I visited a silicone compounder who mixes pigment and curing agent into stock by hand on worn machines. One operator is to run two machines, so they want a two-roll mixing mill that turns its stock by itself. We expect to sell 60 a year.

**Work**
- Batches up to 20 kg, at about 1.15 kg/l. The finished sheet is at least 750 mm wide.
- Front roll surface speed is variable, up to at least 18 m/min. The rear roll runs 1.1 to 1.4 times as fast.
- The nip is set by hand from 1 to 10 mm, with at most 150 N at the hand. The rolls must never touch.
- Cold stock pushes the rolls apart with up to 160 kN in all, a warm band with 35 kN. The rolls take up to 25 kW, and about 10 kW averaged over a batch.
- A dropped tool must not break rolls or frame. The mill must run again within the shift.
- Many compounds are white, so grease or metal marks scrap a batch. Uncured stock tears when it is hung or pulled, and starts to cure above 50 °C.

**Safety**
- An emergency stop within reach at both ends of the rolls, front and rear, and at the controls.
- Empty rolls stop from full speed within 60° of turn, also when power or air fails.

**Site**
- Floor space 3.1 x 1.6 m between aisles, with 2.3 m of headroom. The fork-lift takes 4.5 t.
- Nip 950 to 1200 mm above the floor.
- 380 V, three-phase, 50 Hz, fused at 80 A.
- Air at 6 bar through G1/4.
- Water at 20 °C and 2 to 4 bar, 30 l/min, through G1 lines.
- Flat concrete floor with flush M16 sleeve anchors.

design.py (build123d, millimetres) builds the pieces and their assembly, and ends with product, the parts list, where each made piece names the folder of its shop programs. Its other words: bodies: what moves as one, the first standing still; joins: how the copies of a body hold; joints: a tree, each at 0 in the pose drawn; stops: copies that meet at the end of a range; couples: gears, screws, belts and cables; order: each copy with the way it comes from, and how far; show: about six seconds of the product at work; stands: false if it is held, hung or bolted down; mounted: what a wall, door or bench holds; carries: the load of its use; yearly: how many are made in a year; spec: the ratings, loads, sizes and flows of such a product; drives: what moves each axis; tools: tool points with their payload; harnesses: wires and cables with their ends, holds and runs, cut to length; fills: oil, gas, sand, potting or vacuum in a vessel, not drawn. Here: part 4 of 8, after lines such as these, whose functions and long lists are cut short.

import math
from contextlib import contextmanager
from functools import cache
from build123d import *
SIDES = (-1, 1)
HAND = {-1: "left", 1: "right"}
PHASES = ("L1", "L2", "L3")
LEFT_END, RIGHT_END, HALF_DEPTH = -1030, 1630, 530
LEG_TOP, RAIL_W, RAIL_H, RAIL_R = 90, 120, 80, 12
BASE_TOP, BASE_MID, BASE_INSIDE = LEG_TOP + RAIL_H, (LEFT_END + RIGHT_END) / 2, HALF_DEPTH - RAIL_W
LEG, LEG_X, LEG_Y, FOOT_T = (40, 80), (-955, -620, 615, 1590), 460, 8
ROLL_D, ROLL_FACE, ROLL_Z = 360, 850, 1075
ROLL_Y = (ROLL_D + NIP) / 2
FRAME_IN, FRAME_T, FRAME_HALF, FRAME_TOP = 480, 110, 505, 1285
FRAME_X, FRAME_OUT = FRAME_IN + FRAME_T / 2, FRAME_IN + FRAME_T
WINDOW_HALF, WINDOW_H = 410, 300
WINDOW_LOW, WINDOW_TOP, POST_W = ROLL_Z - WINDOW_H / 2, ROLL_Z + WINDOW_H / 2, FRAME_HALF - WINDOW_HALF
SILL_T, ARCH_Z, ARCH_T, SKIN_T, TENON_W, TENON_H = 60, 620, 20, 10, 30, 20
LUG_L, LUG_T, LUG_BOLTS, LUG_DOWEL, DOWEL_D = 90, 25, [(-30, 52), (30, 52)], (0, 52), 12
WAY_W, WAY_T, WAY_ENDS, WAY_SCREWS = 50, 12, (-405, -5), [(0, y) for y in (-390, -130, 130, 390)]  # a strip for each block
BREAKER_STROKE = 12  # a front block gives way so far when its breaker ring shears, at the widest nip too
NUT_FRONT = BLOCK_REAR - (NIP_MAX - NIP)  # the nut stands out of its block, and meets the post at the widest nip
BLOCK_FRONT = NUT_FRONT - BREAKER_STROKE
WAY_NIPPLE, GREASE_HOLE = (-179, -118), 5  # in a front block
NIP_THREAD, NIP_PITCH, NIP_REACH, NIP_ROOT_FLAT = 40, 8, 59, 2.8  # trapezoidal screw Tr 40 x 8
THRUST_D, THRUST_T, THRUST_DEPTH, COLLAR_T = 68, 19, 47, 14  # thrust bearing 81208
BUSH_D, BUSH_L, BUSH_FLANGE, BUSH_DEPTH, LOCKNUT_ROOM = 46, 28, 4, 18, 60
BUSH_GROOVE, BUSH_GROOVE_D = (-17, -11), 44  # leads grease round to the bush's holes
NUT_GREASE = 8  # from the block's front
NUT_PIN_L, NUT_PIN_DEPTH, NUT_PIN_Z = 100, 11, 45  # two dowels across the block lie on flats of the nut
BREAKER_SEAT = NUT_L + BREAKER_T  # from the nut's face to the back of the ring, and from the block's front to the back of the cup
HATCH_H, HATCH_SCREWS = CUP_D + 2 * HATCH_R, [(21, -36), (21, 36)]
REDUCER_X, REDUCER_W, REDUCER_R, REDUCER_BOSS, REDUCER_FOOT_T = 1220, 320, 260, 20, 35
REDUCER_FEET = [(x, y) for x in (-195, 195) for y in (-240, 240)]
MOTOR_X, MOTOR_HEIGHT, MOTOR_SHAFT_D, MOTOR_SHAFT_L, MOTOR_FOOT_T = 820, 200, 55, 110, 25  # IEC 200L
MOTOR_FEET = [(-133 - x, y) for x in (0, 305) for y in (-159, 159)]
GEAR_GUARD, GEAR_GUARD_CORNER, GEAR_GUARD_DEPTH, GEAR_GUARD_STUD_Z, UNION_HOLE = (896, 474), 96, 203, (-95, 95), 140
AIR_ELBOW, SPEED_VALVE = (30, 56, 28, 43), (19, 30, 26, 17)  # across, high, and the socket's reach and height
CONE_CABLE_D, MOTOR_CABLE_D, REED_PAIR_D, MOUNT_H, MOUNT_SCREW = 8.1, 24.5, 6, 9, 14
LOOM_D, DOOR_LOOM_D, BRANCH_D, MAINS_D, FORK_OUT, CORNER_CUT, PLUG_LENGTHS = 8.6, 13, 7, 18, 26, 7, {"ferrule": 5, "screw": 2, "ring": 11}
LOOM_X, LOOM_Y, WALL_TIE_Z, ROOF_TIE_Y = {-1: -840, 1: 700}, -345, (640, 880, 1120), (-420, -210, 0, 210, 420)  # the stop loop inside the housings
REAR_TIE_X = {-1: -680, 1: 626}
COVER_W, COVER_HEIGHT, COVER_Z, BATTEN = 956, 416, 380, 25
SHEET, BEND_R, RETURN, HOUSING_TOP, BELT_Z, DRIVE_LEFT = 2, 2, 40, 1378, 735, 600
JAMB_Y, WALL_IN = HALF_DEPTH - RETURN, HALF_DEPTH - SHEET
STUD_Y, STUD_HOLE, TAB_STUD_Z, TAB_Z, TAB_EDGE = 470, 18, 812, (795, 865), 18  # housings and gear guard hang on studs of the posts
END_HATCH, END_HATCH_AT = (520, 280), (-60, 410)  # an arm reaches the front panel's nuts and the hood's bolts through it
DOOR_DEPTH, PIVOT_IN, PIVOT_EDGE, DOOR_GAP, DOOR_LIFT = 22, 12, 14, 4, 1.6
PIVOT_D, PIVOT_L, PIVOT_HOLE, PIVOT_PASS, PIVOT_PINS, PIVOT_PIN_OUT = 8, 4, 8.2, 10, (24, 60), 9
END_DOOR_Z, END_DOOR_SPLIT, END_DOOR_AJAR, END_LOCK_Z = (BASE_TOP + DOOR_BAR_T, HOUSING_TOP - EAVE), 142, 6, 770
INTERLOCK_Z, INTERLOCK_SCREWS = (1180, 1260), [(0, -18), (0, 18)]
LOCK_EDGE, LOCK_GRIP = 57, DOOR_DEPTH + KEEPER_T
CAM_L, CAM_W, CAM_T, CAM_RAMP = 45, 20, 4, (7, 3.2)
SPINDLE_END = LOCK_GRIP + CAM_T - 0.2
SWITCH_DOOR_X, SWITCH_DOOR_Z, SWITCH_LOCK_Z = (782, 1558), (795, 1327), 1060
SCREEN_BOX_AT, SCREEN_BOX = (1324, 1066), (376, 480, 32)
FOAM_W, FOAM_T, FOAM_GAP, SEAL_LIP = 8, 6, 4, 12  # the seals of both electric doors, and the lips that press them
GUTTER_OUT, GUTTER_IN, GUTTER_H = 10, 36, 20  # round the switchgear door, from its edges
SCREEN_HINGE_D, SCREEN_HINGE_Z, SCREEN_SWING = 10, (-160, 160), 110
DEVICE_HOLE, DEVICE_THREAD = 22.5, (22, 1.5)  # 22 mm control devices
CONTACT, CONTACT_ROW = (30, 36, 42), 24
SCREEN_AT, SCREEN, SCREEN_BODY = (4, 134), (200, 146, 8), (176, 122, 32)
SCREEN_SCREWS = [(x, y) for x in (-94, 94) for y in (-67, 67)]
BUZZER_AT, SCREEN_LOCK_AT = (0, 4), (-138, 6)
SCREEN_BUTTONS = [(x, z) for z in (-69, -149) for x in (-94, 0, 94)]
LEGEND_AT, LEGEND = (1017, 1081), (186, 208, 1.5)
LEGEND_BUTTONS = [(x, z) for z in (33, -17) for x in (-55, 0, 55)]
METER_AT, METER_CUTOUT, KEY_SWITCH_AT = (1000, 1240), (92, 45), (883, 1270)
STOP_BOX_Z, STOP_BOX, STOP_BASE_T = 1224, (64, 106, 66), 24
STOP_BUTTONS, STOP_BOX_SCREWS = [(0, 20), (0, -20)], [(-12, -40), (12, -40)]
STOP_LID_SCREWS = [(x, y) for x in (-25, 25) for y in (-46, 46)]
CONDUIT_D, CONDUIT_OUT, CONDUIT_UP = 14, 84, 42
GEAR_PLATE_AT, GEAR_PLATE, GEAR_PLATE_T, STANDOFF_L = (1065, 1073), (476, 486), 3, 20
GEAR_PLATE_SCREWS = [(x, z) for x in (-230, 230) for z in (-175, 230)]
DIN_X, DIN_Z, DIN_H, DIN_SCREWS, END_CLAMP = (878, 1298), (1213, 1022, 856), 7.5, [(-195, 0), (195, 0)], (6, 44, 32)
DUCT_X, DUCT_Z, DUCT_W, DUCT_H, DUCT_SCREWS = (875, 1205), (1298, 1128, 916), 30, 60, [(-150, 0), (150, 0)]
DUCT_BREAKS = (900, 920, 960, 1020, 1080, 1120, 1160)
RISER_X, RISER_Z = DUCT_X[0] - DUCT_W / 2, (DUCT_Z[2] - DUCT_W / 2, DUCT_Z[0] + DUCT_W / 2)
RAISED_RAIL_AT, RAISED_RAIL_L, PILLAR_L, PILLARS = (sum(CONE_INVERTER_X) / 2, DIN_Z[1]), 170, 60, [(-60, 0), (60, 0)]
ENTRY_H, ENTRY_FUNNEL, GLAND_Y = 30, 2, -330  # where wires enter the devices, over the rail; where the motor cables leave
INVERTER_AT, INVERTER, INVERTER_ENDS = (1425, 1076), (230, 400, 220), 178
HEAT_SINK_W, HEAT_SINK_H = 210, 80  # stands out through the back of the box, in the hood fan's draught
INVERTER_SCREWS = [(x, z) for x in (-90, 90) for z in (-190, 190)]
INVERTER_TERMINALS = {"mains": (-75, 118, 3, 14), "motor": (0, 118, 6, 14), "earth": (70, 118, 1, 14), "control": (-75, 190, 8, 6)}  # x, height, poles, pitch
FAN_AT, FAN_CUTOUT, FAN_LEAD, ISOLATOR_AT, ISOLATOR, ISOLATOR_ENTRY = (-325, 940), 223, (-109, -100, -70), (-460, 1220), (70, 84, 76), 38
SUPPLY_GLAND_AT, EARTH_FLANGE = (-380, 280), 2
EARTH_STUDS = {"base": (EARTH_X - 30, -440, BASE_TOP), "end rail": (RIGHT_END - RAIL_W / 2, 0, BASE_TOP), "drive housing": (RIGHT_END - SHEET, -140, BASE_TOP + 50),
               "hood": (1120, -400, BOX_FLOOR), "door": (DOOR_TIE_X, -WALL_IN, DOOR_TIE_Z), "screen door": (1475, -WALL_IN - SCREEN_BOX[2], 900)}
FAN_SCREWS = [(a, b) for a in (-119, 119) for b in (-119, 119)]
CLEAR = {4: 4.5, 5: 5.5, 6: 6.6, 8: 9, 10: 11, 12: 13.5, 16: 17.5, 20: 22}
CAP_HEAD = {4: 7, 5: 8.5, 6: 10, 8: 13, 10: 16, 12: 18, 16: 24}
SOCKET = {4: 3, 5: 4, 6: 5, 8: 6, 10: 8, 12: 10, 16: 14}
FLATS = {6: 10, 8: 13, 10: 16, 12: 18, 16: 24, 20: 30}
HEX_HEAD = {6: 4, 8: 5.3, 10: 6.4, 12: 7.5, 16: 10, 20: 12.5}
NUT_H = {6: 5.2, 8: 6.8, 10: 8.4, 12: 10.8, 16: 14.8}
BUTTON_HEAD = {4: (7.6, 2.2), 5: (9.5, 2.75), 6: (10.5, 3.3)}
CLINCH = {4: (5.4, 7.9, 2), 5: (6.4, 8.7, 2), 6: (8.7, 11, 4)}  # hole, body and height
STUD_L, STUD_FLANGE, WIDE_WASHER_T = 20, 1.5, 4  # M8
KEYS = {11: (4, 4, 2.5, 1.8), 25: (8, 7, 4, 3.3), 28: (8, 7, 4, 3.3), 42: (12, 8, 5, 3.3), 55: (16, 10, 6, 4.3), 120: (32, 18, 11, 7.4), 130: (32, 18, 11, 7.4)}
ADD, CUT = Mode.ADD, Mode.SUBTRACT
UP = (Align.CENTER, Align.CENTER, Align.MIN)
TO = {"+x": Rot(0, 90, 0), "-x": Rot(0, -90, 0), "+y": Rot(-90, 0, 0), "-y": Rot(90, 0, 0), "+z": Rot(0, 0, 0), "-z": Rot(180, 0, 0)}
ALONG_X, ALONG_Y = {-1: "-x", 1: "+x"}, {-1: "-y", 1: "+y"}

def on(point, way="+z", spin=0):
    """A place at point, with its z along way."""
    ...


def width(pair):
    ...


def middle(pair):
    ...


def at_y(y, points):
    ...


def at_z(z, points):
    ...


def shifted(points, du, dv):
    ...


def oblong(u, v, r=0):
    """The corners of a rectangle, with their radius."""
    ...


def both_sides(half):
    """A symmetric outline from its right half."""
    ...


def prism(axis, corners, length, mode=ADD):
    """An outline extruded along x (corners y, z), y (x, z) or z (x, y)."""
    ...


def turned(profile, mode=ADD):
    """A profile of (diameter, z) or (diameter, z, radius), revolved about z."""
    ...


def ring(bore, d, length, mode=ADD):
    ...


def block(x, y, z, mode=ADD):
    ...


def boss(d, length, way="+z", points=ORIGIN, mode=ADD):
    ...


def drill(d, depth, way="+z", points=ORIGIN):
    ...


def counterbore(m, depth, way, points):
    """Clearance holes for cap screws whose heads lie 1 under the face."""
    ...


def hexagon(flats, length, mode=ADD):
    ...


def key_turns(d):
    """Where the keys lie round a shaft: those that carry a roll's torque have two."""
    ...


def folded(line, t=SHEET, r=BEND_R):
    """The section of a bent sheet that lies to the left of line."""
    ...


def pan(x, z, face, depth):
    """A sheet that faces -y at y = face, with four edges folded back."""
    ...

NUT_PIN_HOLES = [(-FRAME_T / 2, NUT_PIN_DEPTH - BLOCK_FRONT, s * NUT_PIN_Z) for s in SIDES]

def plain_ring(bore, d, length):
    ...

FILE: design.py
def gutter_line(inward):
    """From the floor of the gutter round the switchgear door, forward into the door, and back out as the lip for its seal."""
    return [(inward, LOCK_GRIP), (inward, SHEET + FOAM_GAP), (inward - SEAL_LIP, SHEET + FOAM_GAP)]


@cache
def make_gutter_stile():
    """Stands between the pivot bars, with the door's edge on x = 0 and its face on y = 0; the lock's cam shuts behind it."""
    h, bend = width(SWITCH_DOOR_Z), SHEET + BEND_R
    with BuildPart() as stile:
        prism("z", folded([(-GUTTER_OUT, SHEET), (-GUTTER_OUT, LOCK_GRIP), *gutter_line(GUTTER_IN)][::-1]), h)
        for s in SIDES:  # the door's upper and lower edges pass here
            block((0, GUTTER_IN), (0, LOCK_GRIP - 2 * bend), (s * h / 2, s * (h / 2 - GUTTER_H + bend)), CUT)
    return stile.part


@cache
def make_gutter_rail():
    """Stands on a pivot bar between the stiles; the ends of its lip shut the corners."""
    length, lip = width(SWITCH_DOOR_X) - 2 * GUTTER_IN, SHEET + FOAM_GAP
    with BuildPart() as rail:
        prism("x", folded([(y, z) for z, y in [(0, LOCK_GRIP), *gutter_line(GUTTER_H)]]), length)
        block(length + 2 * SEAL_LIP, (lip, lip + SHEET), (GUTTER_H - SEAL_LIP, GUTTER_H - SHEET - BEND_R))
    return rail.part


# ======================================================================== Doors
END_DOOR_W = {s: JAMB_Y - DOOR_GAP - s * END_DOOR_SPLIT - DOOR_GAP / 2 for s in SIDES}
SWITCH_PIVOT = (SWITCH_DOOR_X[1] - PIVOT_EDGE, PIVOT_IN - HALF_DEPTH, SWITCH_DOOR_Z[0])


def lock_point(w, hand, height):
    return hand * (w - PIVOT_EDGE - LOCK_EDGE), -PIVOT_IN, height


def door_blank(w, opening, hand, lock_z):
    """A folded leaf that turns on the z axis, faces -y and reaches toward hand; z = 0 is its sill."""
    pan((-hand * PIVOT_EDGE, hand * (w - PIVOT_EDGE)), (DOOR_LIFT, width(opening) - DOOR_LIFT), -PIVOT_IN, DOOR_DEPTH)
    drill(PIVOT_HOLE, width(opening))
    drill(DEVICE_HOLE, SHEET, "+y", [lock_point(w, hand, lock_z - opening[0])])


def end_door(side):
    with BuildPart() as door:
        door_blank(END_DOOR_W[side], END_DOOR_Z, side, END_LOCK_Z)
    return door.part


@cache
def make_front_end_door():
    return end_door(-1)


@cache
def make_rear_end_door():
    return end_door(1)


@cache
def make_switchgear_door():
    with BuildPart() as door:
        door_blank(width(SWITCH_DOOR_X), SWITCH_DOOR_Z, -1, SWITCH_LOCK_Z)
        with Locations((-SWITCH_PIVOT[0], -PIVOT_IN, -SWITCH_PIVOT[2])):
            drill(DEVICE_HOLE, SHEET, "+y", at_y(0, shifted(LEGEND_BUTTONS, *LEGEND_AT) + [KEY_SWITCH_AT]))
            with Locations(*at_y(0, [METER_AT])):
                block(METER_CUTOUT[0] + 0.4, (0, SHEET), METER_CUTOUT[1] + 0.4, CUT)
            with Locations(*at_y(0, [SCREEN_BOX_AT])):
                block(SCREEN_BOX[0] - 48, (0, SHEET), SCREEN_BOX[1] - 48, CUT)
    return door.part


@cache
def make_screen_door():
    w, h, depth = SCREEN_BOX
    with BuildPart() as door:
        pan(w, h, 0, depth - FOAM_GAP)
        drill(DEVICE_HOLE, SHEET, "+y", at_y(0, SCREEN_BUTTONS + [BUZZER_AT, SCREEN_LOCK_AT]))
        with Locations(*at_y(0, [SCREEN_AT])):
            block(SCREEN_BODY[0] + 1, (0, SHEET), SCREEN_BODY[1] + 1, CUT)
            drill(CLEAR[4], SHEET, "+y", at_y(0, SCREEN_SCREWS))
    return door.part


def flat_frame(size, inset, band, t):
    """A band round a rectangle, inset from its sides and from its upper and lower edges."""
    w, h = (side - 2 * margin for side, margin in zip(size, inset))
    with BuildPart() as frame:
        block(w, h, (0, t))
        block(w - 2 * band, h - 2 * band, (0, t), CUT)
    return frame.part


@cache
def make_screen_door_rim():
    """Welded into the open back of the screen door, it presses the seal."""
    return flat_frame(SCREEN_BOX, (SHEET, SHEET), SEAL_LIP, SHEET)


@cache
def make_door_seal():
    return flat_frame((width(SWITCH_DOOR_X), width(SWITCH_DOOR_Z)), (GUTTER_IN - SEAL_LIP, GUTTER_H - SEAL_LIP), FOAM_W, FOAM_T)


@cache
def make_screen_door_seal():
    return flat_frame(SCREEN_BOX, [SHEET + (SEAL_LIP - FOAM_W) / 2] * 2, FOAM_W, FOAM_T)


@cache
def make_legend_plate():
    w, h, t = LEGEND
    with BuildPart() as plate:
        prism("z", oblong(w, h, 5), (0, t))
        drill(DEVICE_HOLE, t, "+z", at_z(0, LEGEND_BUTTONS))
    return plate.part


@cache
def make_pivot_screw():
    """Its shoulder seats on z = 0."""
    with BuildPart() as screw:
        turned([(0, -10), (6, -10), (6, 0), (PIVOT_D, 0), (PIVOT_D, PIVOT_L), (13, PIVOT_L), (13, 9.5), (0, 9.5)])
        hexagon(4, (6, 9.5), CUT)
    return screw.part


@cache
def make_hinge_pin_half():
    with BuildPart() as half:
        turned([(0, -30), (SCREEN_HINGE_D, -30, 3), (SCREEN_HINGE_D, 0), (5.9, 0), (5.9, 20), (0, 20)])
    return half.part


@cache
def make_hinge_socket_half():
    with BuildPart() as half:
        turned([(6, 0), (SCREEN_HINGE_D, 0), (SCREEN_HINGE_D, 30, 3), (0, 30), (0, 22), (6, 22)])
    return half.part


@cache
def make_lock_body():
    with BuildPart() as body:
        prism("z", oblong(28, 94, 12), (0, 3))
        boss(DEVICE_THREAD[0], LOCK_GRIP - 0.2, "-z")
        ring(0, 12.1, (-LOCK_GRIP, 3), CUT)
    return body.part


@cache
def make_lock_handle():
    with BuildPart() as handle:
        ring(0, 12, (-LOCK_GRIP, 4))
        prism("z", oblong(16, (-38, 12), 6), (3.1, 10))
        block(8, 8, (-SPINDLE_END, -LOCK_GRIP))
        drill(5, 12, "+z", [(0, 0, -SPINDLE_END)])
    return handle.part


@cache
def make_lock_cam():
    """The ramp round its edge draws the door onto its seal."""
    (run, rise), r = CAM_RAMP, CAM_W / 2
    with BuildPart() as cam:
        with BuildSketch(Plane.XY.offset(-CAM_T)):
            with Locations(((r - CAM_L) / 2, 0)):
                SlotOverall(CAM_L + r, CAM_W)
        extrude(amount=CAM_T)
        face = cam.faces().sort_by(Axis.Z)[-1]
        chamfer(face.edges(), run, rise, reference=face)
        boss(16, CAM_T, "-z")
        block(8.1, 8.1, (-CAM_T, 0), CUT)
    return cam.part


@cache
def make_door_switch():
    with BuildPart() as switch:
        prism("z", oblong((-10, 40), 50, 3), (0, 14))
        drill(CLEAR[4], 14, "+z", at_z(0, INTERLOCK_SCREWS))
    return switch.part


@cache
def make_door_magnet():
    with BuildPart() as magnet:
        prism("z", oblong(20, 50, 3), (0, 25))
    return magnet.part


# ======================================================================== Controls
def panel_device(profile, grip=None):
    """The head of a 22 mm device, on a panel whose face is z = 0; grip: a block for its handle or its terminals."""
    with BuildPart() as head:
        turned([(0, -16), (DEVICE_THREAD[0], -16), (DEVICE_THREAD[0], 0), *profile])
        if grip:
            block(*grip)
    return head.part


@cache
def make_green_button():
    return panel_device([(22, 2), (24, 2), (24, 12, 2), (0, 12)])


@cache
def make_red_button():
    return panel_device([(22, 2), (24, 2), (24, 13, 2), (0, 13)])


@cache
def make_emergency_stop():
    return panel_device([(22, 2), (24, 2), (24, 20), (40, 20), (40, 32, 7), (0, 34)])


@cache
def make_selector():
    return panel_device([(22, 2), (24, 2), (24, 12), (0, 12)], (7, 24, (12, 27)))


@cache
def make_key_switch():
    return panel_device([(22, 2), (24, 2), (24, 14), (0, 14)], (2.5, 20, (14, 36)))


@cache
def make_button_bezel():
    with BuildPart() as bezel:
        turned([(22.2, 0), (30, 0), (29, 10, 1), (24.2, 10), (24.2, 2), (22.2, 2)])
    return bezel.part


@cache
def make_buzzer():
    return panel_device([(62, 0), (62, 8), (56, 8), (54, 24, 8), (0, 24)], (16, 10, (-CONTACT[2], -16)))


@cache
def make_beacon():
    return panel_device([(90, 0), (90, 10), (84, 10), (81, 28, 8), (0, 28)])


@cache
def make_isolator_handle():
    return panel_device([(66, 0), (66, 12, 2), (0, 12)], (14, 60, (12, 34)))


def device_back(w, h, depth):
    """Screws onto a head from behind the panel."""
    boss(29, 16, "-z")
    block(w, h, (-depth, -16))
    drill(DEVICE_THREAD[0], 15.5, "-z")


def contact_block(poles):
    with BuildPart() as contact:
        device_back(*CONTACT)
        drill(4, 8, "+z", [(CONTACT_ROW * ((k + 0.5) / poles - 0.5), 0, -CONTACT[2]) for k in range(poles)])
    return contact.part


@cache
def make_contact_block():
    return contact_block(2)


@cache
def make_stop_contact_block():
    return contact_block(4)


@cache
def make_isolator():
    with BuildPart() as switch:
        device_back(*ISOLATOR)
        for s in SIDES:
            drill(10, ENTRY_FUNNEL, ALONG_Y[-s], [(k * ISOLATOR[0] / 3, s * ISOLATOR[1] / 2, -ISOLATOR_ENTRY) for k in (-1, 0, 1)])
    return switch.part


def thin_nut(thread, flats, t):
    with BuildPart() as nut:
        hexagon(flats, (0, t))
        drill(thread, t)
    return nut.part


@cache
def make_panel_nut():
    return thin_nut(DEVICE_THREAD[0], 27, 5)


@cache
def make_touch_screen():
    w, h, t = SCREEN
    with BuildPart() as screen:
        prism("z", oblong(w, h, 4), (0, t))
        block(*SCREEN_BODY[:2], (-SCREEN_BODY[2], 0))
        block(166, 96, (t - 2, t), CUT)
        drill(4, 7, "+z", at_z(0, SCREEN_SCREWS))
    return screen.part


@cache
def make_touch_glass():
    with BuildPart() as glass:
        block(166, 96, (SCREEN[2] - 2, SCREEN[2] - 0.5))
    return glass.part


@cache
def make_load_meter():
    w, h = METER_CUTOUT
    with BuildPart() as meter:
        prism("z", oblong(w + 6, h + 13, 3), (0, 7))
        block(w - 18, (-6, 18), (6, 7), CUT)
        block(w, h, (-70, 0))
        prism("y", both_sides([(w / 2, -12), (w / 2 + 0.8, -SHEET)]), 16)  # spring catches
    return meter.part


def stop_box_shell(z, room):
    w, h, _ = STOP_BOX
    prism("z", oblong(w, h, 5), z)
    block(w - 6, h - 28, room, CUT)
    block(w - 28, h - 6, room, CUT)


@cache
def make_stop_box_base():
    with BuildPart() as base:
        stop_box_shell((0, STOP_BASE_T), (3, STOP_BASE_T))
        drill(CLEAR[4], 3, "+z", at_z(0, STOP_BOX_SCREWS))
        drill(4, 12, "-z", at_z(STOP_BASE_T, STOP_LID_SCREWS))
    return base.part


@cache
def make_stop_box_lid():
    w, _, top = STOP_BOX
    with BuildPart() as lid:
        stop_box_shell((STOP_BASE_T, top), (STOP_BASE_T, top - 3))
        drill(DEVICE_HOLE, 3, "-z", at_z(top, STOP_BUTTONS))
        counterbore(4, top - STOP_BASE_T, "-z", at_z(top, STOP_LID_SCREWS))
        drill(CONDUIT_D, 3, "-x", [(w / 2, 0, CONDUIT_UP)])
    return lid.part


@cache
def make_stop_conduit():
    """From the side of a stop box round into the housing beside it."""
    with BuildPart() as conduit:
        with BuildLine() as path:
            FilletPolyline((STOP_BOX[0] / 2 - 6, 0, CONDUIT_UP), (CONDUIT_OUT, 0, CONDUIT_UP), (CONDUIT_OUT, 0, 12), radius=15)
        with BuildSketch(Plane(path.line @ 0, z_dir=path.line % 0)):
            Circle(CONDUIT_D / 2)
            Circle(CONDUIT_D / 2 - 2, mode=CUT)
        sweep()
    return conduit.part


# ======================================================================== Switchgear
def duct_places(face):
    """The three ducts across the plate, and the riser at their left."""
    return [*[face * Pos(middle(DUCT_X), z) for z in DUCT_Z], face * Pos(RISER_X, middle(RISER_Z)) * Rot(0, 0, 90)]


PLATE_NUTS = [p for z in DIN_Z for p in shifted(DIN_SCREWS, middle(DIN_X), z)] + [tuple((duct * Pos(*p)).position)[:2] for duct in duct_places(Pos()) for p in DUCT_SCREWS]
PLATE_NUTS += shifted(PILLARS, *RAISED_RAIL_AT)


@cache
def make_mounting_plate():
    with BuildPart() as plate:
        prism("z", oblong(*GEAR_PLATE, 4), (0, GEAR_PLATE_T))
        drill(CLEAR[6], GEAR_PLATE_T, "+z", at_z(0, GEAR_PLATE_SCREWS))
        with Locations(Pos(*GEAR_PLATE_AT).inverse()):
            drill(CLINCH[5][0], GEAR_PLATE_T, "+z", at_z(0, PLATE_NUTS))
    return plate.part


@cache
def make_standoff():
    return plain_ring(6, 8.7, (0, STANDOFF_L))


def din_rail(length, holes):
    with BuildPart() as rail:  # top-hat rail 35 x 7.5
        prism("x", both_sides([(13.5, 0), (13.5, 6.5), (17.5, 6.5), (17.5, DIN_H), (12.5, DIN_H), (12.5, 1)]), length)
        drill(CLEAR[5], 1, "+z", at_z(0, holes))
    return rail.part


@cache
def make_din_rail():
    return din_rail(width(DIN_X), DIN_SCREWS + shifted(PILLARS, RAISED_RAIL_AT[0] - middle(DIN_X), 0))


@cache
def make_raised_rail():
    return din_rail(RAISED_RAIL_L, PILLARS)


@cache
def make_rail_pillar():
    with BuildPart() as pillar:
        hexagon(10, (0, PILLAR_L))
        boss(5, 8, "-z")  # M5
        drill(5, 12, "-z", [(0, 0, PILLAR_L)])
    return pillar.part


DUCT_LIP = [(DUCT_W / 2 - 2, DUCT_H - 5), (DUCT_W / 2 - 2, DUCT_H - 3), (DUCT_W / 2 - 1.4, DUCT_H - 3), (DUCT_W / 2 - 2, DUCT_H)]


def slotted_duct(length, branches=(), bundles=()):
    """Its fingers are broken out where thick bundles leave, and its -y wall where other ducts branch off."""
    wall = [(DUCT_W / 2, 0), (DUCT_W / 2, DUCT_H - 7), *DUCT_LIP, (DUCT_W / 2 - 3.5, DUCT_H), (DUCT_W / 2 - 3.5, DUCT_H - 6), (DUCT_W / 2 - 2, DUCT_H - 8), (DUCT_W / 2 - 2, 2)]
    with BuildPart() as duct:
        prism("x", both_sides(wall), length)
        with Locations((0, 0, 12)), GridLocations(20, 0, int(length // 20), 1):
            Box(12, DUCT_W, DUCT_H, align=UP, mode=CUT)
        for x in bundles:
            block((x - 5, x + 5), DUCT_W, (12, DUCT_H), CUT)
        for x in branches:
            block((x - DUCT_W / 2, x + DUCT_W / 2), (-DUCT_W / 2, 0), (2, DUCT_H), CUT)
        drill(CLEAR[5], 2, "+z", at_z(0, DUCT_SCREWS))
    return duct.part


def duct_cover(length):
    with BuildPart() as cover:
        prism("x", both_sides([(DUCT_W / 2, DUCT_H + 1.5), (DUCT_W / 2, DUCT_H - 5), *DUCT_LIP]), length)
    return cover.part


@cache
def make_wiring_duct():
    return slotted_duct(width(DUCT_X), bundles=[x - middle(DUCT_X) for x in DUCT_BREAKS])


@cache
def make_riser_duct():
    return slotted_duct(width(RISER_Z), [z - middle(RISER_Z) for z in DUCT_Z])


@cache
def make_wiring_duct_cover():
    return duct_cover(width(DUCT_X))


@cache
def make_riser_duct_cover():
    return duct_cover(width(RISER_Z))


# Width, height and depth of what clips onto the rails, and its terminals in a row (underneath and on top, if they differ)
RAIL_DEVICES = {"Main breaker": (75, 130, 70, 3), "Main contactor": (75, 120, 115, 3), "Circuit breaker": (54, 82, 70, 3), "Power supply": (40, 100, 113, 4),
                "Controller": (145, 90, 75, 20), "Temperature controller": (30, 66, 90, 4), "Safety relay": (45, 100, 115, 6), "Cone inverter": (68, 128, 130, 9),
                "Control terminals": (67, 50, 58, 13), "Side terminals": (42, 50, 58, 8), "Short terminals": (31, 50, 58, 6), "Earth terminals": (80, 56, 60, (4, 7))}
BREAKER_TAP, COIL_TERMINALS = (-37.5, 48, ENTRY_H), (-18, 60, 80)
RAIL_FOOT = both_sides([(17.6, -4), (17, -1.05), (17.55, -1.05), (17.55, 0)])  # snaps over a top-hat rail 35


def poles_of(name, side):
    poles = RAIL_DEVICES[name][3]
    return poles[side > 0] if isinstance(poles, tuple) else poles


def rail_device(name, cooled=False, toggle=False, fused=False):
    """Wires enter from above and below; their clamping screws lie in the front."""
    w, h, depth, _ = RAIL_DEVICES[name]
    with BuildPart() as device:
        prism("x", both_sides([(h / 2, -4), (h / 2, depth - 20), (h / 2 - 14, depth - 20), (h / 2 - 14, depth - 4)]), w)
        prism("x", RAIL_FOOT, w, CUT)
        for s in SIDES:
            poles = poles_of(name, s)
            row, entry = [(k + 0.5) * w / poles - w / 2 for k in range(poles)], min(w / poles - 2, 10)
            drill(entry, 2, "-z", [(x, s * (h / 2 - 7), depth - 20) for x in row])
            drill(entry, ENTRY_FUNNEL, ALONG_Y[-s], [(x, s * h / 2, ENTRY_H) for x in row])
        if cooled:
            with GridLocations(8, 0, 8, 1):  # air ways of the heat sink
                block(5, h, (4, 22), CUT)
            block(w - 20, (0, 40), (depth - 6, depth - 4), CUT)  # display and keys
        if fused:  # the first pole, which passes on +24 V, has a fuse carrier
            block((-w / 2, w / poles - w / 2), h - 30, (depth - 4, depth + 8))
        if toggle:
            prism("x", [(-6, depth - 4), (6, depth - 4), (14, depth + 5, 1), (10, depth + 8, 1)], w - 8)
    return device.part


@cache
def make_main_breaker():
    return rail_device("Main breaker", toggle=True)


@cache
def make_main_contactor():
    return rail_device("Main contactor")


@cache
def make_circuit_breaker():
    return rail_device("Circuit breaker", toggle=True)


@cache
def make_power_supply():
    return rail_device("Power supply")


@cache
def make_controller():
    return rail_device("Controller")

@cache
def make_temperature_controller():
    return rail_device("Temperature controller")


@cache
def make_safety_relay():
    return rail_device("Safety relay")


@cache
def make_cone_inverter():
    return rail_device("Cone inverter", cooled=True)


@cache
def make_control_terminals():
    return rail_device("Control terminals", fused=True)


@cache
def make_side_terminals():
    return rail_device("Side terminals", fused=True)


@cache
def make_short_terminals():
    return rail_device("Short terminals", fused=True)


@cache
def make_earth_terminals():
    return rail_device("Earth terminals")


@cache
def make_end_clamp():
    w, h, depth = END_CLAMP
    with BuildPart() as clamp:
        prism("x", both_sides([(h / 2, -4), (h / 2, depth - 16), (h / 2 - 10, depth - 4)]), w)
        prism("x", RAIL_FOOT, w, CUT)
        drill(w - 2, 8, "-z", [(0, 0, depth - 4)])  # for its screw
    return clamp.part


@cache
def make_main_inverter():
    w, h, depth = INVERTER
    with BuildPart() as inverter:
        block(HEAT_SINK_W, 2 * INVERTER_ENDS, (0, HEAT_SINK_H))
        block(w, h, (HEAT_SINK_H, HEAT_SINK_H + 3))
        prism("y", both_sides([(w / 2, HEAT_SINK_H), (w / 2, depth - 6, 10)]), 2 * INVERTER_ENDS)
        with GridLocations(12, 0, 17, 1):  # air ways of the heat sink
            block(9, 2 * INVERTER_ENDS, (3, HEAT_SINK_H - 5), CUT)
        for x, level, poles, pitch in INVERTER_TERMINALS.values():
            drill(0.7 * pitch, ENTRY_FUNNEL, "+y", [(x + pitch * (k - (poles - 1) / 2), -INVERTER_ENDS, level) for k in range(poles)])
        block(76, (20, 140), (depth - 6, depth))
        drill(CLEAR[6], 3, "+z", at_z(HEAT_SINK_H, INVERTER_SCREWS))
    return inverter.part


def filter_frame(depth):
    """A grille and the collar behind it, without the mat"""
    prism("z", oblong(252, 252, 5), (0, 6))
    block(FAN_CUTOUT - 1, FAN_CUTOUT - 1, (-depth, 0))
    block(FAN_CUTOUT - 9, FAN_CUTOUT - 9, (-depth, 0), CUT)
    with GridLocations(0, 10, 1, 21):
        block(FAN_CUTOUT - 13, 6, (0, 6), CUT)
    drill(CLEAR[4], 6, "+z", at_z(0, FAN_SCREWS))


@cache
def make_outlet_filter():
    with BuildPart() as outlet:
        filter_frame(20)
    return outlet.part


@cache
def make_filter_fan():
    with BuildPart() as fan:
        filter_frame(70)
        ring(0, 70, (-70, 3))  # motor and blades
        with Locations(*[Rot(0, 0, 360 * k / 7) * Pos(63, 0, -40) * Rot(30, 0, 0) for k in range(7)]):
            Box(70, 32, 2)
    return fan.part


def gland(thread, flats, height, cable):
    with BuildPart() as body:
        boss(thread, 10, "-z")
        hexagon(flats, (0, 5))
        turned([(0, 5), (flats, 5), (flats, height, 5), (0, height)])
        ring(0, cable, (-10, height), CUT)
    return body.part


@cache
def make_large_gland():
    return gland(40, 50, 40, MOTOR_CABLE_D)


@cache
def make_small_gland():
    return gland(20, 24, 26, LOOM_D)


@cache
def make_large_gland_nut():
    return thin_nut(40, 50, 6)


@cache
def make_small_gland_nut():
    return thin_nut(20, 26, 5)


# ======================================================================== Fasteners
@cache
def make_cap_screw(m, length):
    with BuildPart() as screw:
        boss(m, length, "-z")
        boss(CAP_HEAD[m], m)
        hexagon(SOCKET[m], (0.45 * m, m), CUT)
    return screw.part


@cache
def make_hex_bolt(m, length):
    with BuildPart() as bolt:
        boss(m, length, "-z")
        hexagon(FLATS[m], (0, HEX_HEAD[m]))
    return bolt.part


@cache
def make_button_screw(m, length):
    d, h = BUTTON_HEAD[m]
    with BuildPart() as screw:
        turned([(0, -length), (m, -length), (m, 0), (d, 0), (d, 0.2 * h), (0.8 * d, 0.65 * h), (0.5 * d, h), (0, h)])
        hexagon(0.6 * m, (0.4 * h, h), CUT)
    return screw.part


@cache
def make_set_screw(m, length):
    with BuildPart() as screw:
        turned([(0, -length), (0.76 * m, -length), (m, 0.12 * m - length), (m, 0), (0, 0)])
        hexagon(m / 2, (-0.4 * length, 0), CUT)
    return screw.part


@cache
def make_dowel(d, length):
    with BuildPart() as pin:
        boss(d, length)
        chamfer(pin.edges().filter_by(GeomType.CIRCLE), d / 10)
    return pin.part


@cache
def make_nut(m):
    return thin_nut(m, FLATS[m], NUT_H[m])


@cache
def make_nylon_nut(m):
    with BuildPart() as nut:
        hexagon(FLATS[m], (0, NUT_H[m]))
        boss(FLATS[m] - 1, NUT_H[m] + 0.3 * m)
        drill(m, NUT_H[m] + 0.3 * m)
    return nut.part


@cache
def make_rod_nut():
    return thin_nut(16, FLATS[16], 8)


@cache
def make_washer(m):
    bore, d, t = {8: (8.4, 16, 1.6), 12: (13, 24, 2.5), 16: (17, 30, 3)}[m]
    return plain_ring(bore, d, (0, t))


@cache
def make_wide_washer():
    return plain_ring(8.4, 23, (0, WIDE_WASHER_T))


def flanged_stud(flange):
    with BuildPart() as stud:
        boss(16, flange)
        boss(8, STUD_L)
    return stud.part


@cache
def make_weld_stud():
    return flanged_stud(STUD_FLANGE)


@cache
def make_earth_stud():
    return flanged_stud(EARTH_FLANGE)


@cache
def make_clinch_nut(m):
    hole, body, height = CLINCH[m]
    with BuildPart() as nut:
        ring(m, hole, (-0.9, 0))
        ring(m, body, (0, height))
    return nut.part


@cache
def make_key(w, h, length):
    with BuildPart() as key:
        with BuildSketch():
            SlotOverall(length, w)
        extrude(amount=h)
        chamfer(key.edges().filter_by(Plane.XY), round(0.1 + w / 40, 1))
    return key.part


# ======================================================================== Places, in the order of assembly
AT, BODIES, JOINS, STANDARD = {}, {"frame": []}, [], {}
GLANDS, TIES, CONTACTS, EARTHS, GROMMETS = {}, {}, {}, {}, {-1: [], 1: []}  # holds and ends that wait for their wires
JOINTS, STOPS, COUPLES, DRIVES, HARNESSES = [], [], [], [], []
BENCHES = [[]]  # the steps on the machine, and those of each group that is being built aside
# Ways from inside the housings to the open, as the coordinates that are reached in turn
OUTSIDE = 900
BY_ARCH = (("x", LEFT_END + 80), ("y", 0), ("z", COVER_Z), ("x", -200), ("y", -OUTSIDE))
BY_EAVE = (("z", FRAME_TOP - 30), ("x", 0))
BY_LOW_PANEL = (("z", 680), ("x", 1500), ("y", 0), ("z", 600), ("y", OUTSIDE))
BY_END_HATCH = (("y", -280), ("z", END_HATCH_AT[1]), ("x", RIGHT_END + 200))
BY_FRONT_COVER = (("y", -280), ("z", COVER_Z), ("x", 380), ("y", -OUTSIDE))
BY_HIGH_PANEL = (("x", 620), ("z", 860), ("y", 0), ("x", 700), ("z", 840), ("y", OUTSIDE))
BY_SWITCH_DOOR = (("z", middle(SWITCH_DOOR_Z)), ("x", middle(SWITCH_DOOR_X)), ("y", -OUTSIDE))
BY_FAN_HOLE = (("y", -465), ("z", FAN_AT[1]), ("x", RIGHT_END - 30), ("y", FAN_AT[0]), ("x", RIGHT_END + 200))


def spot(place, point=(0, 0, 0)):
    return [round(v, 4) for v in (place * Pos(*point)).position]


def heading(way):
    """The direction of a way's name, or of a place's z."""
    return [round(v, 6) for v in Plane(TO[way] if isinstance(way, str) else way).z_dir]


def put(name, place, body="frame"):
    """One more copy of a piece; gives the copy's name."""
    AT.setdefault(name, []).append(place)
    BODIES.setdefault(body, []).append(f"{name}-{len(AT[name])}")
    return BODIES[body][-1]


def place_of(copy):
    name, number = copy.rsplit("-", 1)
    return AT[name][int(number) - 1]


def step(copies, way=None, travel=100):
    BENCHES[-1].append({"put": copies, "from": heading(way), "travel": travel} if way is not None else {"put": copies})


def moves(place, way, travel, through):
    """Straight moves from a place outward: along way, then to each coordinate of through."""
    path = [[travel * v for v in heading(way)]]
    here = {axis: start + move for axis, start, move in zip("xyz", spot(place), path[0])}
    for axis, value in through:
        path.append([round(value - here[axis], 3) * (each == axis) for each in "xyz"])
        here[axis] = value
    return path


def fit(name, place, way=None, travel=100, body="frame", through=(), **joins):
    """Places a copy, brings it in from way, and joins it: weld=[copies], press=[copies]."""
    copy = put(name, place, body)
    if through:
        BENCHES[-1].append({"put": [copy], "path": moves(place, way, travel, through)})
    else:
        step([copy], way, travel)
    JOINS.extend([copy, other, kind] for kind, others in joins.items() for other in others)
    return copy


@contextmanager
def aside(name, way=None, travel=100, path=None):
    """What is fitted inside is built as a group, and then brought in."""
    BENCHES.append([])
    yield
    steps = BENCHES.pop()
    BENCHES[-1].append({"group": name, "steps": steps})
    if path:
        BENCHES[-1].append({"put": ["@" + name], "path": path})
    else:
        step(["@" + name], way, travel)


def fit_pattern(name, way, travel, points, place, body, through):
    """Copies on points of place, looking along way: together, or one by one where they are led through."""
    if through:
        for p in points:
            fit(name, place * on(p, way), place * TO[way], travel, body, through)
    else:
        step([put(name, place * on(p, way), body) for p in points], place * TO[way], travel)


def by_sides(points, place):
    """Those points of a pattern that are reached from the front, and those from the rear, each with that way in."""
    return [([p for p in points if (spot(place, p)[1] > spot(place)[1]) == (s > 0)], [("y", s * OUTSIDE)]) for s in SIDES]


def screws(kind, m, length, way, points, place=Pos(), body="frame", through=()):
    """Screws whose heads bear on points of place, and look along way."""
    name = f"{kind} M{m}x{length}"
    STANDARD[name] = {"Cap screw": "ISO4762", "Hex bolt": "ISO4017", "Button screw": "ISO7380", "Set screw": "ISO4026"}[kind] + f" M{m}x{length}"
    fit_pattern(name, way, length + m + 4, points, place, body, through)


def threaded_on(kind, m, way, points, place=Pos(), body="frame", through=()):
    """Nuts or washers."""
    name = f"{kind} M{m}"
    STANDARD[name] = {"Nut": "ISO4032", "Nylon nut": "ISO7040", "Washer": "ISO7089"}[kind] + f" M{m}"
    fit_pattern(name, way, max(25, 2 * m + 3), points, place, body, through)


def clinch_nuts(m, points, face, sheet, t=SHEET):
    """Pressed in from behind a sheet."""
    STANDARD[f"Clinch nut M{m}"] = f"CLINCH M{m}"
    for point in at_z(-t, points):
        fit(f"Clinch nut M{m}", face * on(point, "-z"), face * TO["-z"], 10, press=[sheet])


def weld_studs(way, points, sheet, place=Pos()):
    for point in points:
        fit("Weld stud", place * on(point, way), place * TO[way], 30, weld=[sheet])


def stud_nuts(way, points, place=Pos(), through=()):
    """A wide washer and a nut on each weld stud."""
    fit_pattern("Wide washer", way, 25, points, place, "frame", through)
    threaded_on("Nylon nut", 8, way, [spot(on(p, way), (0, 0, WIDE_WASHER_T)) for p in points], place, through=through)


def key(shaft, place, d, length, z, body):
    w, h, deep, _ = KEYS[d]
    name = f"Key {w}x{h}x{length}"
    STANDARD[name] = f"parallel key DIN 6885 A {w} x {h} x {length}"
    for turn in key_turns(d):
        seat = place * Rot(0, 0, turn) * on((d / 2 - deep, 0, z), "+x")
        fit(name, seat, seat, h + 5, body, press=[shaft])


def fit_grease_port(side, y, z, body="frame"):
    """A nipple toward the rolls, where the operator reaches it, and a plug in the drilling's other end."""
    fit("Grease nipple", on((side * FRAME_IN, y, z), ALONG_X[-side]), ALONG_X[-side], 15, body)
    screws("Set screw", 6, 6, ALONG_X[side], [(side * FRAME_OUT, y, z)], body=body)


def joint(name, kind, parent, place, travel=None, **more):
    """A joint along the z of place; the body that it moves has its name."""
    JOINTS.append({"name": name, "type": kind, "on": parent, "moves": name, "at": spot(place), "axis": heading(place), **({"range": travel} if travel else {}), **more})


def stop(name, at, *between):
    STOPS.append({"joint": name, "at": at, "between": between})


def couple(follows, drive, ratio, *between, **more):
    COUPLES.append({"follows": follows, "drive": drive, "ratio": ratio, "between": between, **more})


def facing(side, x=0, y=0, z=0):
    """Upright at y from the middle, on the front (-1) or turned round on the rear (1)."""
    return on((x, side * y, z), spin=90 + 90 * side)


def on_side(side, x, y, z):
    """On a face that looks along x to that side, with its y upward."""
    return on((x, y, z), spin=90 * side) * TO["-y"]


def line_end(copy, point, way, by="fitting", **more):
    """Where a hose or cable leaves a copy, in the piece's coordinates."""
    mouth = place_of(copy) * on(point, way)
    return {"on": copy, "by": by, "at": spot(mouth), "out": heading(mouth), **more}


def socket(copy, sizes=SPEED_VALVE):
    """Where a hose leaves an elbow."""
    return line_end(copy, (sizes[2], 0, sizes[3]), "+x")


def tied(place, d, glued_to=None, body="frame", through=()):
    """Fits a tie mount, glued or screwed, and gives its hold."""
    mount = fit("Tie mount", place, place, 15, body, through, glue=[glued_to] if glued_to else [])
    if not glued_to:
        screws("Button screw", 5, 10, "+z", [(MOUNT_SCREW, 0, 2)], place, body, through)
    return {"tie": mount, "at": spot(place, (0, 0, MOUNT_H + d / 2)), "along": heading(place * TO["+x"])}


def beside(hold, y):
    """A second cable or hose in the same tie."""
    return hold | {"at": spot(Pos(*hold["at"]), (0, y, 0))}


def free_length(start, points, end, cornered):
    """From one end or hold through points to the next: along a fair curve, or straight from corner to corner."""
    def leaving(anchor, toward):
        at = Vector(anchor["at"])
        if "out" in anchor:
            return at + Vector(anchor["out"]) * PLUG_LENGTHS.get(anchor["by"].split()[0], 0), Vector(anchor["out"])
        return at, Vector(anchor["along"]) * math.copysign(1, (Vector(toward) - at).dot(Vector(anchor["along"])))

    (first, out), (last, back) = leaving(start, [*points, end["at"]][0]), leaving(end, [start["at"], *points][-1])
    way = [first, *map(Vector, points), last]
    return round(Wire.make_polygon(way, close=False).length - CORNER_CUT * len(points)) if cornered else math.ceil(Edge.make_spline(way, [out, -back]).length + 1)


def harness(name, ends, *runs, **more):
    """A run lists the names of ends, holds, and the points between them; a number is the free length of a stretch that needs slack."""
    holds, listed = {}, []
    for run in runs:
        via, last, between = [], None, []
        for item in run["via"] if isinstance(run, dict) else run:
            if not isinstance(item, (str, dict)):
                between.append(item)
                continue
            anchor = ends[item] if isinstance(item, str) else item
            if isinstance(item, dict):
                item = next((label for label, hold in holds.items() if hold == anchor), f"hold {len(holds) + 1}")
                holds[item] = anchor
            if last and not (between and isinstance(between[0], int)):
                between.insert(0, free_length(last, between, anchor, "dressed" in run))
            via, last, between = [*via, *between, item], anchor, []
        listed.append(run | {"via": via} if isinstance(run, dict) else via)
    ends = {label: {word: value for word, value in end.items() if word != "nets"} for label, end in ends.items()}
    HARNESSES.append({"name": name, "ends": ends, "holds": holds, "runs": listed, **more})


def cable(kind, d, start, end, cores=()):
    """cores: net, pin, pin, colour and amps."""
    return {"kind": kind, "d": d, "from": start, "to": end, **({"cores": cores} if cores else {})}


def lay(name, kind, d, start, *way, to, cores=(), **more):
    """One cable or hose, pin to pin."""
    cores = [[net if net == "PE" else f"{name} {net}", str(pin), str(pin), *rest] for pin, (net, *rest) in enumerate(cores, 1)]
    harness(name, {"start": start, "end": to}, ["start", *way, "end"], cables=[cable(kind, d, "start", "end", cores)], **more)


def terminals(copy, point, way, pitch, *nets, by="ferrule"):
    """A row of terminals across the piece, with the net of each."""
    return line_end(copy, point, way, by, row=heading(place_of(copy) * TO["+y" if "x" in way else "+x"]), pitch=pitch, nets=nets)


def rail_terminals(copy, side, *nets, first=None):
    """Those on top (1) or underneath (-1) of a device on a rail: in the middle of the row, or from its first on."""
    name = copy.rsplit("-", 1)[0]
    (w, h, *_), poles = RAIL_DEVICES[name], poles_of(name, side)
    x = 0 if first is None else (first + (len(nets) - poles) / 2) * w / poles
    return terminals(copy, (x, side * h / 2, ENTRY_H), ALONG_Y[side], round(w / poles, 2), *nets)


def inverter_terminals(name, *nets):
    x, level, _, pitch = INVERTER_TERMINALS[name]
    return terminals("Main inverter-1", (x, -INVERTER_ENDS, level), "-y", pitch, *nets)


FUSED = "+24V fused"  # behind the 1 A fuse of a terminal strip


def wire_size(net, signal=0.5):
    """Section and colour, and amps."""
    if net[-2:] in PHASES:
        return ("6 mm2 black", 5) if net in PHASES else ("1.5 mm2 black", 2)
    if net in ("pump", "safe"):
        return "0.75 mm2 blue", 1.3
    return {"PE": ("2.5 mm2 green-yellow", 0), "+24V": ("0.75 mm2 red", 3), FUSED: ("0.75 mm2 red", 0.2), "0V": ("0.75 mm2 white", 3)}.get(net, (f"{signal} mm2 blue", 0.2))


def wired(name, ends, *runs, size=wire_size, **more):
    """Single wires join like nets: from the first end that has the net, while it has a terminal free, and then on from end to end."""
    wires, sources = [], {}
    for label, end in ends.items():
        for pin, net in enumerate(end["nets"], 1):
            free = sources.setdefault(net, [])
            if free and not free[0].startswith(label + "."):
                wires.append([net, free.pop(0), f"{label}.{pin}", *size(net)])
            if not free or free[0].startswith(label + "."):
                free.append(f"{label}.{pin}")
    harness(name, ends, *runs, wires=wires, **more)


def breakout(point, way):
    return {"at": list(point), "along": heading(way)}


def dressed(*via, duct=None):
    return {"via": via, "dressed": True, **({"in": duct} if duct else {})}


def button_runs(ends, labels, *way):
    """The loom passes behind two rows of three buttons, from the right, and forks at each column."""
    columns = [*zip(labels[2::-1], labels[5:2:-1])]
    forks = [breakout([(a + b) / 2 + FORK_OUT * out for a, b, out in zip(ends[high]["at"], ends[low]["at"], ends[low]["out"])], "+x") for high, low in columns]
    return [{"via": [*way, *forks], "cover": "ties"}, *[[fork, label] for fork, column in zip(forks, columns) for label in column]]


def fit_earth_stud(name, way, sheet, body="frame", spin=0, through=()):
    """The ring of the wire lies under the nut, and points along the stud's y."""
    place = on(EARTH_STUDS[name], way, spin)
    stud = fit("Earth stud", place, place, 30, body, through, weld=[sheet])
    threaded_on("Nut", 8, "+z", [(0, 0, EARTH_FLANGE + 2)], place, body, through)  # on a serrated washer
    EARTHS[name] = line_end(stud, (0, 0, EARTH_FLANGE), "+y", "ring M8", row=heading(place), nets=["PE"])


def mount_stop_loop(side, front, roof, rear):
    """Tie mounts inside a housing: up its front wall, across the roof, and one on the rear wall."""
    x = LOOM_X[side]
    TIES[side] = [*[tied(on((x, -WALL_IN, z), "+y", 90), LOOM_D, front, through=[("y", LOOM_Y), ("x", 0)]) for z in WALL_TIE_Z[side > 0:]],
                  *[tied(on((x, y, HOUSING_TOP - SHEET), "-z", 90), LOOM_D, roof, through=BY_EAVE) for y in ROOF_TIE_Y],
                  tied(on((REAR_TIE_X[side], WALL_IN, STOP_BOX_Z + 76), "-y", 90), LOOM_D, rear)]


def fit_base():
    level, edge = LEG_TOP + RAIL_H / 2, HALF_DEPTH - RAIL_W / 2
    front = fit("Front rail", facing(-1, BASE_MID, edge, level))
    across = [fit("End rail", on((x - s * RAIL_W / 2, 0, level), spin=90 * s), "+z", weld=[front]) for s, x in zip(SIDES, (LEFT_END, RIGHT_END))]
    across += [fit("Frame bed", Pos(s * FRAME_X, 0, BASE_TOP), "+z", weld=[front]) for s in SIDES]
    feet = {"Motor pad": shifted(MOTOR_FEET, MOTOR_X, ROLL_Y), "Reducer pad": shifted(REDUCER_FEET, REDUCER_X, ROLL_Y)}
    bearers = {x: fit("Cross rail", on((x, 0, level), spin=90), "+z", weld=[front]) for x in sorted({x for f in feet.values() for x, _ in f})}
    rear = fit("Rear rail", facing(1, BASE_MID, edge, level), "+y", 150, weld=across + list(bearers.values()))
    fit("Base floor", Pos(BASE_MID, 0, LEG_TOP), "-z", 40, weld=[front, rear, *across[:2]])
    for name, points in feet.items():
        for x, y in points:
            fit(name, Pos(x, y, BASE_TOP), "+z", weld=[bearers[x]])
    for s, rail in zip(SIDES, (front, rear)):
        for x in LEG_X:
            leg = fit("Leg", facing(s, x, LEG_Y, FOOT_T), ALONG_Y[s], 150, weld=[rail])
            fit("Foot plate", facing(s, x, LEG_Y), ALONG_Y[s], 200, weld=[leg])
    fit_earth_stud("base", "+z", front)
    fit_earth_stud("end rail", "+z", across[1], spin=180)


def fit_way(place):
    step([put("Way strip", place * Rot(0, 0, turn)) for turn in (0, 180)], place, 30)
    screws("Cap screw", 6, 16, "+z", at_z(WAY_T - 7, WAY_SCREWS), place)


def nip_axis(side):
    return on((side * FRAME_X, -WINDOW_HALF, ROLL_Z), "-y")


def fit_frame(side):
    x = side * FRAME_X
    with aside(f"{HAND[side]} frame", "+z", 100):
        sill = fit("Frame sill", on((x, 0, WINDOW_LOW), spin=90 - 90 * side))
        posts = [fit(name, facing(s, x, WINDOW_HALF, BASE_TOP), ALONG_Y[s], weld=[sill]) for s, name in zip(SIDES, ("Front post", "Rear post"))]
        arch = fit("Arch bar", Pos(x, 0, ARCH_Z), "+x", 150, weld=posts)
        for s, name in ((-side, "Inner skin"), (side, "Outer skin")):
            fit(name, Pos(x + s * (FRAME_T - SKIN_T) / 2, 0, ARCH_Z), ALONG_X[s], weld=[*posts, sill, arch])
        for s, post in zip(SIDES, posts):
            fit("Frame lug", facing(s, x, WINDOW_HALF, BASE_TOP), "+x", 150, weld=[post])
            fit("Cover batten", facing(s, side * (FRAME_IN - BATTEN / 2), FRAME_HALF - BATTEN / 2, COVER_Z), ALONG_X[-side], weld=[post])
            levels = [TAB_STUD_Z] + [ROLL_Z + z for z in GEAR_GUARD_STUD_Z] * (side < 0)
            weld_studs(ALONG_X[side], [(side * FRAME_OUT, s * STUD_Y, z) for z in levels], post)
    for s in SIDES:
        screws("Hex bolt", 16, 50, "+z", at_z(LUG_T, LUG_BOLTS), facing(s, x, WINDOW_HALF, BASE_TOP))
        fit("Dowel 12x50", facing(s, x, WINDOW_HALF, BASE_TOP) * Pos(*LUG_DOWEL, LUG_T - 50), "+z", 70, press=[f"Frame bed-{1 + (side > 0)}"])
    fit_grease_port(side, BUSH_DEPTH - FRAME_HALF - middle(BUSH_GROOVE), ROLL_Z)
    fit_way(Pos(x, 0, WINDOW_LOW))
    axis, body = nip_axis(side), f"{HAND[side]} nip screw"
    bush, thrust = POST_W - BUSH_DEPTH, axis * on((0, 0, THRUST_DEPTH), "-z")
    fit("Nip bush", axis * Pos(0, 0, bush), "-y", press=[posts[0]])
    step([put("Thrust housing ring", thrust), put("Thrust shaft ring", thrust, body)], "+y", 60)
    joint(body, "hinge", "frame", axis)


def roll_axis(row, side=-1, out=0):
    """On the front (-1) or rear (1) roll's axis, out from the middle; z points outward and x up."""
    return on((side * out, row * ROLL_Y, ROLL_Z), ALONG_X[side], 90 + 90 * side)


def fit_nip_nut(side, housing):
    """Breaker cup and ring, nut and screw in a front block."""
    x, front = side * FRAME_X, -ROLL_Y - BLOCK_FRONT
    mouth = on((x, -ROLL_Y - NUT_FRONT, ROLL_Z), "-y")
    fit("Breaker cup", mouth * Pos(0, 0, -BREAKER_SEAT - BREAKER_STROKE), "-y", 80, "nip")
    fit("Breaker ring", mouth * Pos(0, 0, -BREAKER_SEAT), "-y", 80, "nip")
    fit("Nip nut", mouth, "-y", 80, "nip")
    for hole in NUT_PIN_HOLES:
        fit(f"Dowel {DOWEL_D}x{NUT_PIN_L}", place_of(housing) * on(hole, "+x") * Pos(0, 0, (FRAME_T - NUT_PIN_L) / 2), "+x", FRAME_T, "nip", press=[housing])
    for s in SIDES:
        face = on((x + s * FRAME_T / 2, front, ROLL_Z), ALONG_X[s], 90)
        fit("Breaker cover", face, face, 50, "nip")
        screws("Button screw", 5, 10, "+z", at_z(SHEET, HATCH_SCREWS), face, "nip")
    fit("Nip screw", nip_axis(side), "-y", NIP_REACH, f"{HAND[side]} nip screw")
    BENCHES[-1][-1] |= {"lead": NIP_PITCH, "at": spot(nip_axis(side))}
    for y, z in ((NUT_GREASE - BLOCK_FRONT, 0), WAY_NIPPLE):
        fit_grease_port(side, y - ROLL_Y, ROLL_Z + z, "nip")
